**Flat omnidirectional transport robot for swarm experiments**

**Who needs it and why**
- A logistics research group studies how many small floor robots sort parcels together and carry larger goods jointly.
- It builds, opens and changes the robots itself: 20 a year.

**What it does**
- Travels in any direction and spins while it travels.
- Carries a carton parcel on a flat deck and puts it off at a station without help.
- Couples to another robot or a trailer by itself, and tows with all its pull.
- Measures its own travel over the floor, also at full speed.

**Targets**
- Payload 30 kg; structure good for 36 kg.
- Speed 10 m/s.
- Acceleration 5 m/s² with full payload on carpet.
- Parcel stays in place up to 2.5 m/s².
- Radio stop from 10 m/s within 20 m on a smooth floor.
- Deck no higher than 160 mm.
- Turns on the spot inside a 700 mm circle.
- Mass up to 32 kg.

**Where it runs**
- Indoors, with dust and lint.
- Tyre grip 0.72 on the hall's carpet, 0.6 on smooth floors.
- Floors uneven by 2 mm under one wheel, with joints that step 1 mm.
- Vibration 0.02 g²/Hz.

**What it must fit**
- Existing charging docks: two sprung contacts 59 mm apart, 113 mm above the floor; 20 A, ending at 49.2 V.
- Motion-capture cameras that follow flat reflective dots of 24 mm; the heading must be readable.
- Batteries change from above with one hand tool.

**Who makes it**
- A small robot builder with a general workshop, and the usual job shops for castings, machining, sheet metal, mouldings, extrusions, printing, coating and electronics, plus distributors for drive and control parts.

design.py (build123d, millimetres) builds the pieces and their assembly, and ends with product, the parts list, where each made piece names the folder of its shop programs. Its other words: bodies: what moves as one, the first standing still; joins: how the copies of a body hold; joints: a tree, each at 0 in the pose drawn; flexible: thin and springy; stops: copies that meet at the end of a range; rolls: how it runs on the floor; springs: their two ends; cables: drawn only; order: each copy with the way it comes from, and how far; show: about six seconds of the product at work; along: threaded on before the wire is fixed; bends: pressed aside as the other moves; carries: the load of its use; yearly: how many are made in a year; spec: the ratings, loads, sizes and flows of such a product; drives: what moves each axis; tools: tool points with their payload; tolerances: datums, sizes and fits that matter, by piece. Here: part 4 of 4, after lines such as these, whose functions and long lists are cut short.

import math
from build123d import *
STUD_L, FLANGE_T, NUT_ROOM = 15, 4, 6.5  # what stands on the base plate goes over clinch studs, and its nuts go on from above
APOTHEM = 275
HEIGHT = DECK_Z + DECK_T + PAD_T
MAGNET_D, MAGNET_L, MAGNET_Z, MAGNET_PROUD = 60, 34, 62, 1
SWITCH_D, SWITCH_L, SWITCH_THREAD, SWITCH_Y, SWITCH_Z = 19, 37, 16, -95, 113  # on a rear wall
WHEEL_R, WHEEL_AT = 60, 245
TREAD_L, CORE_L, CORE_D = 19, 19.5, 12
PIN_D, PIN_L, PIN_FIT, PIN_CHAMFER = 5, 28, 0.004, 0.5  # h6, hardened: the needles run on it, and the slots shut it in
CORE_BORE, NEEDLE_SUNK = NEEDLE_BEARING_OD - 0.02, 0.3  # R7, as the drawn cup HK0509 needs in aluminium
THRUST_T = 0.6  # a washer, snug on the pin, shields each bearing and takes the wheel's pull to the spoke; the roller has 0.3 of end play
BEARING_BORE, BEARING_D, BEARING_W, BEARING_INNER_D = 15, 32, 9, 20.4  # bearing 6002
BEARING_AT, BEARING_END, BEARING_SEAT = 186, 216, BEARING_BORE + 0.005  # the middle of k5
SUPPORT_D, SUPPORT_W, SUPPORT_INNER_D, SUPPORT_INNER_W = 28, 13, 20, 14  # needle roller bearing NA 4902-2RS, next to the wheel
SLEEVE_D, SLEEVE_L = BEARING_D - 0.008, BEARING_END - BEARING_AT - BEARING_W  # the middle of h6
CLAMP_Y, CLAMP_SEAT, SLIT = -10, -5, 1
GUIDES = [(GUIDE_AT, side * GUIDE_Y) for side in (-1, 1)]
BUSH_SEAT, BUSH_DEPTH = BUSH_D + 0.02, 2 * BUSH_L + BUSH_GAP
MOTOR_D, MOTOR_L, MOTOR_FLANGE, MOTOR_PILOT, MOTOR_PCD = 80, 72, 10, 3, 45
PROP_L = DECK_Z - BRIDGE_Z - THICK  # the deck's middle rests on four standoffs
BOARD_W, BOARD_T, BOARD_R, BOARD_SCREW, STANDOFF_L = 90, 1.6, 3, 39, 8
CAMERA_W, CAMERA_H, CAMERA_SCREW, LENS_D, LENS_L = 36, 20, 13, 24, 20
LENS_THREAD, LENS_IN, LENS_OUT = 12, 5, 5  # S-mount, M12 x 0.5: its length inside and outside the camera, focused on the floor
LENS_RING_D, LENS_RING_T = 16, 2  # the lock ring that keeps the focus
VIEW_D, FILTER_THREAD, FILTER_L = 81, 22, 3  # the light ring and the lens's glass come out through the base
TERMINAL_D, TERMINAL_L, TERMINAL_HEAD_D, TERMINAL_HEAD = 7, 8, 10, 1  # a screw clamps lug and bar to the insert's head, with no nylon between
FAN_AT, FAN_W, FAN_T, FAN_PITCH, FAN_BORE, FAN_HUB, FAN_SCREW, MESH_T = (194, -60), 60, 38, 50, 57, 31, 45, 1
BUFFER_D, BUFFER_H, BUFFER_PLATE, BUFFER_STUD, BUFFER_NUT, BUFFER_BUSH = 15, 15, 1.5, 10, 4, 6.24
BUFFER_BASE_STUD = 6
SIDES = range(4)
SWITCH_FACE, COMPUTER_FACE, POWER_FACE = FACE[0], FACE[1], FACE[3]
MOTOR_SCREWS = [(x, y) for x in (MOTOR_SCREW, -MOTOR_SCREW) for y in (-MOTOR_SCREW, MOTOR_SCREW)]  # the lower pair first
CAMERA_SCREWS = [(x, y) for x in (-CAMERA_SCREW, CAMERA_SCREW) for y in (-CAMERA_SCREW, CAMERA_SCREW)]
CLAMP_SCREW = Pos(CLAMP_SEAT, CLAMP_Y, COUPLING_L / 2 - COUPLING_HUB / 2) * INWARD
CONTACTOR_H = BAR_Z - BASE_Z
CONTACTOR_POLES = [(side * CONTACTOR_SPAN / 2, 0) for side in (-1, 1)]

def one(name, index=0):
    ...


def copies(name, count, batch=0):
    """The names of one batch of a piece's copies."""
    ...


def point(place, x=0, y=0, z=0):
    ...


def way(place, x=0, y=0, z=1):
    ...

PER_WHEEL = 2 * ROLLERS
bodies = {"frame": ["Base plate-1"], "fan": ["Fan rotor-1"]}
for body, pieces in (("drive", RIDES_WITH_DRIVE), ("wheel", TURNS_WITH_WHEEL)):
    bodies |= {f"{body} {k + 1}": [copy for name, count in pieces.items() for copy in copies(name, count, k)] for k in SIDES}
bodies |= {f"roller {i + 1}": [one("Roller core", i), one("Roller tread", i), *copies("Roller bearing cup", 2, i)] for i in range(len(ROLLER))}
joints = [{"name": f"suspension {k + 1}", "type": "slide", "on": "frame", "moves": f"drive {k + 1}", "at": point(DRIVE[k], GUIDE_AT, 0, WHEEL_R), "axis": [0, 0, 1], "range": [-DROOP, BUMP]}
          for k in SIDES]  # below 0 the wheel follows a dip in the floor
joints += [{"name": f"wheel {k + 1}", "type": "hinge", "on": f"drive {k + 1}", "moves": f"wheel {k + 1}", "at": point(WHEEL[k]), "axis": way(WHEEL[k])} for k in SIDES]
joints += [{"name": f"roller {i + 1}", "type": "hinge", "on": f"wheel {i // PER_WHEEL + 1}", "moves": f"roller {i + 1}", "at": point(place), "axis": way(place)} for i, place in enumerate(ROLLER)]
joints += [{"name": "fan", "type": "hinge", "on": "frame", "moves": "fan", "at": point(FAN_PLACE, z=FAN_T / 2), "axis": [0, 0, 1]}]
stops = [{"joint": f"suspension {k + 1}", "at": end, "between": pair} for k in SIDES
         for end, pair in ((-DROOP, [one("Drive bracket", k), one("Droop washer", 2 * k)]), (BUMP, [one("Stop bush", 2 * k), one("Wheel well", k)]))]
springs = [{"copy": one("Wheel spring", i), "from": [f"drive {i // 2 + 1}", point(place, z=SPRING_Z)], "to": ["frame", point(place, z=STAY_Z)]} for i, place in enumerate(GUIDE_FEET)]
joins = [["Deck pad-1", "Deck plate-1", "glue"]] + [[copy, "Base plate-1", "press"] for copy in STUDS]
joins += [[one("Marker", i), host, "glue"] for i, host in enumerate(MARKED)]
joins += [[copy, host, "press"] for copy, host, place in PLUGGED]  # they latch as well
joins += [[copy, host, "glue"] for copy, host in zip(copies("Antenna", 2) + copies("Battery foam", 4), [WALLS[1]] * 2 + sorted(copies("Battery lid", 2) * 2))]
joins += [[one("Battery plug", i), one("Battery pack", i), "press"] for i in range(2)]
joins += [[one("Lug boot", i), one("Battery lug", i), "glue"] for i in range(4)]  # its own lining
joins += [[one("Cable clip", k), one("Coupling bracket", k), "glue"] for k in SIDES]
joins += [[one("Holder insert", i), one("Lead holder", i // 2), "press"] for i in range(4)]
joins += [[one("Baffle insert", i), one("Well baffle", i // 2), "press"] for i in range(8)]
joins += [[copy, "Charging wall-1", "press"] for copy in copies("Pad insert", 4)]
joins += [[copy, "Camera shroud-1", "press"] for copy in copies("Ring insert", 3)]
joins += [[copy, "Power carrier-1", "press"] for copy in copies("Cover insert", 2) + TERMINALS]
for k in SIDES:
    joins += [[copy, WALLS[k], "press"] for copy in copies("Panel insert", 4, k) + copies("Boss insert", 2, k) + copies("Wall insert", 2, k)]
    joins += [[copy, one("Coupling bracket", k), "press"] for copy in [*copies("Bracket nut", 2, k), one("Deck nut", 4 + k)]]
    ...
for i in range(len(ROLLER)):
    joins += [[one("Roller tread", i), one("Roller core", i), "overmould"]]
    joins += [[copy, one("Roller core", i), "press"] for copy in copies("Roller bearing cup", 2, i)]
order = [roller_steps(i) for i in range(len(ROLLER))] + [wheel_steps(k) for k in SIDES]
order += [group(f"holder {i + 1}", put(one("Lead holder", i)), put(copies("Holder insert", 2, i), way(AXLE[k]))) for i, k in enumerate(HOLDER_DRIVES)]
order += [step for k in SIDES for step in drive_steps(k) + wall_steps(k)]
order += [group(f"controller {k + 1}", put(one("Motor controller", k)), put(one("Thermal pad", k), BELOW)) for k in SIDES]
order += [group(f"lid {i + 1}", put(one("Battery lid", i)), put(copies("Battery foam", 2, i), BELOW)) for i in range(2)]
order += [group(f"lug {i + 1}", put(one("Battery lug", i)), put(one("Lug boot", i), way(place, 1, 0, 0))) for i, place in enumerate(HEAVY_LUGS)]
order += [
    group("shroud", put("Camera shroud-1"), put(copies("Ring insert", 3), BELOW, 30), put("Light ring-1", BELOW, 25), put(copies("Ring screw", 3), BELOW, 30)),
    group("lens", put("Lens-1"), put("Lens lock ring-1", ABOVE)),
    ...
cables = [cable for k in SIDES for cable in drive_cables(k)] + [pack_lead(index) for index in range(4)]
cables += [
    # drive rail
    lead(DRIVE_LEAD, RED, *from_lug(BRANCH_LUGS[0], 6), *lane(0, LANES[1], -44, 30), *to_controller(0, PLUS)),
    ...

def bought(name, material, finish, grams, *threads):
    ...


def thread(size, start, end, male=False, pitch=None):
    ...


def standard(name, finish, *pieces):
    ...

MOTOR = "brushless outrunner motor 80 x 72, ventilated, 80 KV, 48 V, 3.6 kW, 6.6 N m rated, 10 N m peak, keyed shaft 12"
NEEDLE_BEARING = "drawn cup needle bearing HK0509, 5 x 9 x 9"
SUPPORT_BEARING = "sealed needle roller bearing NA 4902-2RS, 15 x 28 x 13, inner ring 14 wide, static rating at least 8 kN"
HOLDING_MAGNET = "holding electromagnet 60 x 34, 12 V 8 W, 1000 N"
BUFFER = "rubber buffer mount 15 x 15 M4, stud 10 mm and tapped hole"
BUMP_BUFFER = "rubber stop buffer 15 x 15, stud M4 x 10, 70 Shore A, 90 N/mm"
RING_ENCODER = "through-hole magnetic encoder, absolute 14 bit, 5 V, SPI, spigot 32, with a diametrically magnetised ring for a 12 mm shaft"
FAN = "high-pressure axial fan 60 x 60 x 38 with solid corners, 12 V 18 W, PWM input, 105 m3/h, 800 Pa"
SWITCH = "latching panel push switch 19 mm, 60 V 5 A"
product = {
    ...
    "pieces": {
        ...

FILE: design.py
        **standard("ISO7380 M3x6", "blackened steel", "Camera screw", "Ring screw", "Board screw", "Holder screw", "Baffle screw"),
        **standard("ISO7380 M4x8", "blackened steel", "Cover screw"),
        **standard("ISO7380 M4x10", "blackened steel", "Boss screw", "Wall screw", "Pad screw"),
        **standard("ISO7380 M5x10", "zinc steel", "Deck screw", "Bracket screw"),
        **standard("ISO7380 M5x12", "zinc steel", "Axle screw", "Guide screw", "Stay screw", "Lid screw", "Terminal screw"),
        **standard("ISO7380 M8x20", "blackened steel", "Magnet screw"),
        **standard("ISO4762 M4x12", "blackened steel", "Clamp screw"),
        **standard("ISO4762 M4x20", "blackened steel", "Wheel screw", "Motor screw"),
        **standard(f"ISO4762 M4x{FAN_SCREW}", "blackened steel", "Fan screw"),
        **standard("ISO10642 M3x10", "zinc steel", "Panel screw"),
        **standard("ISO10511 M4", "zinc steel", "Foot nut", "Computer nut"),
        **standard("ISO10511 M5", "zinc steel", "Well nut"),
        **standard(f"STUD M4x{BUFFER_BASE_STUD}", "zinc steel", "Computer stud"),
        **standard(f"STUD M4x{STUD_L}", "zinc steel", "Foot stud"),
        **standard(f"STUD M5x{STUD_L}", "zinc steel", "Frame stud"),
        **standard("INSERT M3x5", "brass", "Panel insert", "Ring insert", "Holder insert", "Baffle insert"),
        **standard("INSERT M4x6", "brass", "Boss insert", "Wall insert", "Pad insert", "Cover insert"),
        **standard("CLINCH M5", "zinc steel", "Bracket nut", "Deck nut"),
        **standard("CLINCH M4", "zinc steel", "Fan nut"),
        **standard("BEARING 6002", "steel", "Wheel bearing outer ring", "Wheel bearing inner ring"),
        "Roller bearing cup": bought(NEEDLE_BEARING, "case-hardened sheet steel", "bright steel", 1.1),
        "Roller bearing needles": bought(NEEDLE_BEARING, "bearing steel 100Cr6 needles in a steel cage", "bright steel", 0.9),
        "Support bearing outer ring": bought(SUPPORT_BEARING, "bearing steel 100Cr6", "bright steel", 22),
        "Support bearing inner ring": bought(SUPPORT_BEARING, "bearing steel 100Cr6", "bright steel", 15),
        "Bearing spacer": bought("steel spacer for bearing inner rings, 15 x 19 x 7", "steel", "bright steel", 5.8),
        "Roller pin": bought(f"hardened dowel pin {PIN_D} h6 x {PIN_L}, 60 HRC, ground", "bearing steel 100Cr6", "ground steel", 4.3),
        "Thrust washer": bought(f"plain thrust washer {PIN_D} x {CORE_D} x {THRUST_T}, PEEK with PTFE", "PEEK", "black plastic", 0.08),
        "Circlip": bought("bore circlip DIN 472 32 x 1.2, groove 33.7 x 1.3", "spring steel", "blackened spring steel", 2.3) | {"flexible": True},
        "Wheel key": bought("parallel key DIN6885 A 4 x 4 x 20, steel C45", "steel C45", "bright steel", 2.4),
        "Coupling key": bought("parallel key DIN6885 B 4 x 4 x 10, steel C45", "steel C45", "bright steel", 1.3),
        "Axle washer": bought("thick washer DIN 7349 M5, 5.3 x 15 x 2, 200 HV", "steel C45", "zinc steel", 2.4),
        "Terminal washer": bought("spring lock washer M5, DIN 127 B, 5.1 x 9.2 x 1.2", "spring steel", "zinc steel", 0.4),
        "Terminal insert": bought("headed heat-set insert M5 x 8, head 10 x 1", "brass", "brass", 1.8, thread(5, (0, 0, TERMINAL_HEAD), (0, 0, -TERMINAL_L))),
        "Magnet washer": bought("large washer ISO 7093 M8, 8.4 x 24 x 2", "steel", "zinc steel", 6.2),
        "Magnet sleeve": bought("steel spacer 8.2 x 11 x 7", "steel", "zinc steel", 2.3),
        "Magnet cushion": bought("rubber washer 11 x 24 x 2.4, 70 Shore A", "rubber NBR", "black rubber", 1.1),
        "Cable clip": bought("self-adhesive nylon cable clip 14 x 14, for 3 to 4 mm", "PA6", "black plastic", 0.6),
        "Ball bush": bought("stroke ball bush ST10B, 10 x 19 x 30, heavy type, stroke 8, static rating 1240 N", "bearing steel", "ground steel", 34),
        "Bush spacer": bought("round spacer M12 x 6, bore 13, outside 18.8, nylon", "PA6", "white plastic", 1.0),
        "Stop bush": bought("flanged plain bush 10 x 12 x 12, flange 18, plastic", "PA6", "grey plastic", 0.8),
        "Droop washer": bought("rubber washer 10.5 x 20 x 1.5, 70 Shore A", "rubber NBR", "black rubber", 0.4),
        "Bump buffer stud": bought(BUMP_BUFFER, "zinc steel", "zinc steel", 2.9, thread(4, (0, 0, 0), (0, 0, -BUFFER_STUD), True)),
        "Bump buffer rubber": bought(BUMP_BUFFER, "rubber, 70 shore a", "black rubber", 2.9),
        "Coupling hub": bought("backlash-free jaw coupling, clamping hub, size 14, bore 12 with keyway, grips 20 N m", "aluminium", "aluminium", 20,
                               thread(4, point(CLAMP_SCREW, z=CLAMP_SEAT - SLIT / 2), point(CLAMP_SCREW, z=CLAMP_SEAT - 9))),
        "Coupling spider": bought("jaw coupling spider, size 14, 98 Shore A, 12.5 N m rated, 25 N m peak", "polyurethane", "#c0281e plastic", 5),
        "Motor stator": bought(MOTOR, "aluminium and laminated steel", "black anodised aluminium", 640, *[thread(4, (x, y, 0), (x, y, -MOTOR_FLANGE)) for x, y in MOTOR_SCREWS]),
        "Motor windings": bought(MOTOR, "copper", "copper", 190),
        "Motor rotor": bought(MOTOR, "steel with neodymium magnets", "blackened steel", 530),
        "Encoder": bought(RING_ENCODER, "aluminium", "black anodised aluminium", 18),
        "Encoder ring": bought(RING_ENCODER, "bonded neodymium", "nickel", 7),
        "Motor controller": bought("three-phase servo motor controller, 58 V, 80 A lasting, 120 A peak, CAN, two safe-stop inputs, brakes while either is dead", "aluminium", "#2b4f8a paint", 170),
        "Thermal pad": bought("thermal pad 50 x 46 x 1, self-adhesive", "silicone", "grey rubber", 6),
        "Coupling magnet": bought(HOLDING_MAGNET, "mild steel", "zinc steel", 440, thread(8, (0, 0, 0), (0, 0, 12))),
        "Coupling magnet coil": bought(HOLDING_MAGNET, "copper, potted", "black plastic", 130),
        "Marker": bought("retro-reflective marker dot 24, self-adhesive", "PET", "#a4a8ab plastic", 0.2),
        "Main switch": bought(SWITCH, "stainless steel", "stainless steel", 22, thread(SWITCH_D, (0, 0, 0), (0, 0, -SWITCH_THREAD), True, 1)),
        "Switch nut": bought("panel nut M19 x 1", "brass", "nickel", 3, thread(SWITCH_D, (0, 0, 0), (0, 0, -3), False, 1)),
        "Deck standoff": bought("male-female hexagon standoff M5 x 30 + 8, 8 across flats, brass", "brass", "brass", 14, thread(5, (0, 0, -1.2), (0, 0, -8), True), thread(5, (0, 0, PROP_L), (0, 0, PROP_L - 10))),
        "Board standoff": bought("male-female hexagon standoff M3 x 8 + 6, 5.5 across flats, brass", "brass", "brass", 1.8, thread(3, (0, 0, -0.75), (0, 0, -6), True), thread(3, (0, 0, STANDOFF_L), (0, 0, STANDOFF_L - 6))),
        "Floor camera": bought("global-shutter USB 3 camera, 400 images a second, 5 V 2.5 W, trigger input", "aluminium", "#2b4f8a paint", 45,
                               thread(LENS_THREAD, (0, 0, -CAMERA_H), (0, 0, 6 - CAMERA_H), False, 0.5), *[thread(3, (x, y, 0), (x, y, -5)) for x, y in CAMERA_SCREWS]),
        "Lens": bought("wide-angle lens 3.5 mm, S-mount M12 x 0.5", "aluminium and glass", "black anodised aluminium", 18,
                       thread(LENS_THREAD, (0, 0, -LENS_OUT), (0, 0, LENS_IN), True, 0.5), thread(FILTER_THREAD, (0, 0, -LENS_L), (0, 0, 3 - LENS_L), False, 0.5)),
        "Lens lock ring": bought("knurled S-mount lock ring M12 x 0.5, 16 x 2", "aluminium", "black anodised aluminium", 0.5, thread(LENS_THREAD, (0, 0, 0), (0, 0, -LENS_RING_T), False, 0.5)),
        "Lens glass": bought("coated protective glass in a screw-in ring M22 x 0.5", "glass", "clear", 3, thread(FILTER_THREAD, (0, 0, 0), (0, 0, 2), True, 0.5)),
        "Battery pack": bought("lithium battery pack 12S, 44.4 V 4.5 Ah, 50 C, 10 C charging for 5 s, with protection board and two thermistors", "lithium polymer cells", "#2458a6 plastic", 1380),
        "Battery plug": bought("polarised two-pole anti-spark plug with shrouded sockets, 110 A lasting", "PA6 and brass", "#e6b800 plastic", 18),
        "Pack fuse": bought("bolt-down fuse MIDI 100 A 58 V", "copper", "#2458a6 plastic", 4),
        "Branch fuse": bought("bolt-down fuse MIDI 50 A 58 V", "copper", "#c0281e plastic", 4),
        "Charge fuse": bought("bolt-down fuse MIDI 30 A 58 V", "copper", "#e07b22 plastic", 4),
        "Logic fuse": bought("bolt-down fuse 5 A 80 V, tags M5 at 30 pitch", "copper", "#c9a66b plastic", 4),
        "Cable lug": bought("tube lug 4 to 6 mm2, M5", "copper, tinned", "tin", 2),
        "Logic lug": bought("tube lug 1.5 mm2, M5", "copper, tinned", "tin", 1),
        "Pad lug": bought("tube lug 4 to 6 mm2, M4", "copper, tinned", "tin", 2),
        "Battery lug": bought("tube lug 16 mm2, M5", "copper, tinned", "tin", 7),
        "Lug boot": bought("adhesive-lined heat-shrink sleeve 12 / 4, 17 long", "polyolefin", "black rubber", 0.4),
        "Contactor": bought("DC contactor with precharge and mirror contact, 60 V 250 A, coil 12 V 2 W with economiser and flying lead", "PA6 and copper", "black plastic", 430,
                            *[thread(5, (x, y, CONTACTOR_H), (x, y, CONTACTOR_H - 11)) for x, y in CONTACTOR_POLES]),
        "Brake chopper": bought("brake chopper with resistor, set to 51 V, 4 kJ a stop, with thermal cut-out, its signal contact and flying leads", "aluminium", "aluminium", 220),
        "Converter": bought("DC/DC converter 36 to 60 V in, 12 V 12.5 A out, common minus, with flying input leads", "aluminium", "black anodised aluminium", 140),
        "Charge switch": bought("charge protection module 60 V 30 A, normally open MOSFET switch with ideal diode, fed by the charger, two 10k thermistor inputs, 5 to 45 C", "aluminium", "black anodised aluminium", 35),
        "Fan frame": bought(FAN, "PBT", "black plastic", 75),
        "Fan rotor": bought(FAN, "PBT", "dark grey plastic", 55),
        "Fan mesh": bought("fan filter 60 x 60, stainless mesh", "stainless steel", "stainless steel", 6),
        "Computer": bought("GPU computer, 8 CPU, 512 GPU and 64 tensor cores, 12 V 30 W, with fan", "aluminium", "#3a3d40 paint", 620),
        "Buffer foot": bought(BUFFER, "zinc steel", "zinc steel", 2.3, thread(4, (0, 0, BUFFER_H), (0, 0, BUFFER_H - BUFFER_NUT))),
        "Buffer rubber": bought(BUFFER, "rubber, 55 shore a", "black rubber", 2.4),
        "Buffer stud": bought(BUFFER, "zinc steel", "zinc steel", 2.9, thread(4, (0, 0, 0), (0, 0, -BUFFER_STUD), True)),
        "Radio": bought("5G and Wi-Fi 6 radio modem, USB 5 V 4 W", "aluminium", "aluminium", 110),
        "Antenna": bought("flat antenna for 5G and Wi-Fi, self-adhesive", "FR4", "black plastic", 3),
        "Stop receiver": bought("two-channel radio emergency stop receiver, 12 V, two pulse-tested instant outputs and one 6 s delayed safety contact", "ABS", "#e6b800 plastic", 80),
        "Signal plug": bought("keyed locking plug, 3 signal contacts", "PA6", "white plastic", 0.5),
        "Supply plug": bought("keyed locking plug, 2 contacts, 8 A", "PA6", "black plastic", 1),
        "CAN plug": bought("keyed locking plug, 6 signal contacts, second coding", "PA6", "white plastic", 1),
        "Encoder plug": bought("keyed locking plug, 6 signal contacts", "PA6", "white plastic", 1),
        "Stop plug": bought("keyed locking plug, 8 contacts, 2 A", "PA6", "#e6b800 plastic", 1),
        "USB plug": bought("moulded USB Type-C plug", "PVC", "black plastic", 3),
    },
    "bodies": bodies,
    "joins": joins,
    "joints": joints,
    "stops": stops,
    "springs": springs,
    "bends": [[one("Bump buffer rubber", k), one("Wheel well", k)] for k in SIDES],
    # Direct drives: 1,590 rpm is 10 m/s. With 6.6 N m a wheel, 62 kg gain 5 m/s2 toward a white face, and 3.5 m/s2 toward an orange one, where two wheels push.
    # The 5 m/s2 take a friction of 0.72, as the treads have on the carpet that it runs on; a smooth floor of 0.6 gives 4.2 m/s2, and the unloading stations need no less
    "drives": [{"joint": f"wheel {k + 1}", "by": [one("Motor stator", k), one("Motor rotor", k)], "rated": 6.6, "peak": 10, "speed": 9550, "brake": False} for k in SIDES],
    # Toward a white face, as when it couples or docks, all four omni wheels push at 45 degrees to the way.
    "rolls": {"along": way(POWER_FACE, 1, 0, 0), "wheels": [[f"wheel {k + 1}", *copies("Roller tread", PER_WHEEL, k)] for k in SIDES]},
    "tools": [{"on": "Deck pad-1", "at": [0, 0, HEIGHT], "payload_kg": 30}],
    "carries": [{"on": ["Deck pad-1"], "newtons": 353}],
    "cables": cables,
    "order": order,
    "show": [{"light": True, "seconds": 0.5}, {"move": {"roll": 600}, "seconds": 2}, {"move": {"roll": -300}, "seconds": 2}, {"move": {"roll": 0}, "seconds": 1.5}],
    "tolerances": {  # the bearing seats
        "Roller core": {"features": [{"at": [CORE_BORE / 2, 0, 0], "size": [-0.008, 0.007]}]},  # R7
        "Wheel shaft": {"features": [{"at": [BEARING_SEAT / 2, 0, BEARING_AT + BEARING_W / 2], "size": "js5", "ra": 0.8}]},
        "Bearing sleeve": {"features": [{"at": [SLEEVE_D / 2, 0, SLEEVE_L / 2], "size": [-0.008, 0.008], "ra": 1.6},
                                        {"at": [SUPPORT_D / 2, 0, SLEEVE_L / 2], "size": "H7", "ra": 1.6}]},
        "Drive bracket": {"features": [{"at": [BEARING_AT + BEARING_W, 0, WHEEL_R], "d": BEARING_D, "size": "H7", "ra": 1.6},
                                       *[{"at": [u, v, WHEEL_R], "d": BUSH_SEAT, "size": [-0.01, 0.01], "ra": 1.6} for u, v in GUIDES]]},
    },
    "spec": {"size": [2 * APOTHEM, 2 * APOTHEM, HEIGHT], "grams": 26000, "volts": 44.4, "watts": 14400, "rpm": 1590, "g2_per_hz": 0.02,
             "loads": [{"on": "Coupling magnet-2", "newtons": 470, "way": way(COMPUTER_FACE, 1, 0, 0), "at": point(COMPUTER_FACE, APOTHEM, 0, MAGNET_Z)}]},  # towing at peak torque
}
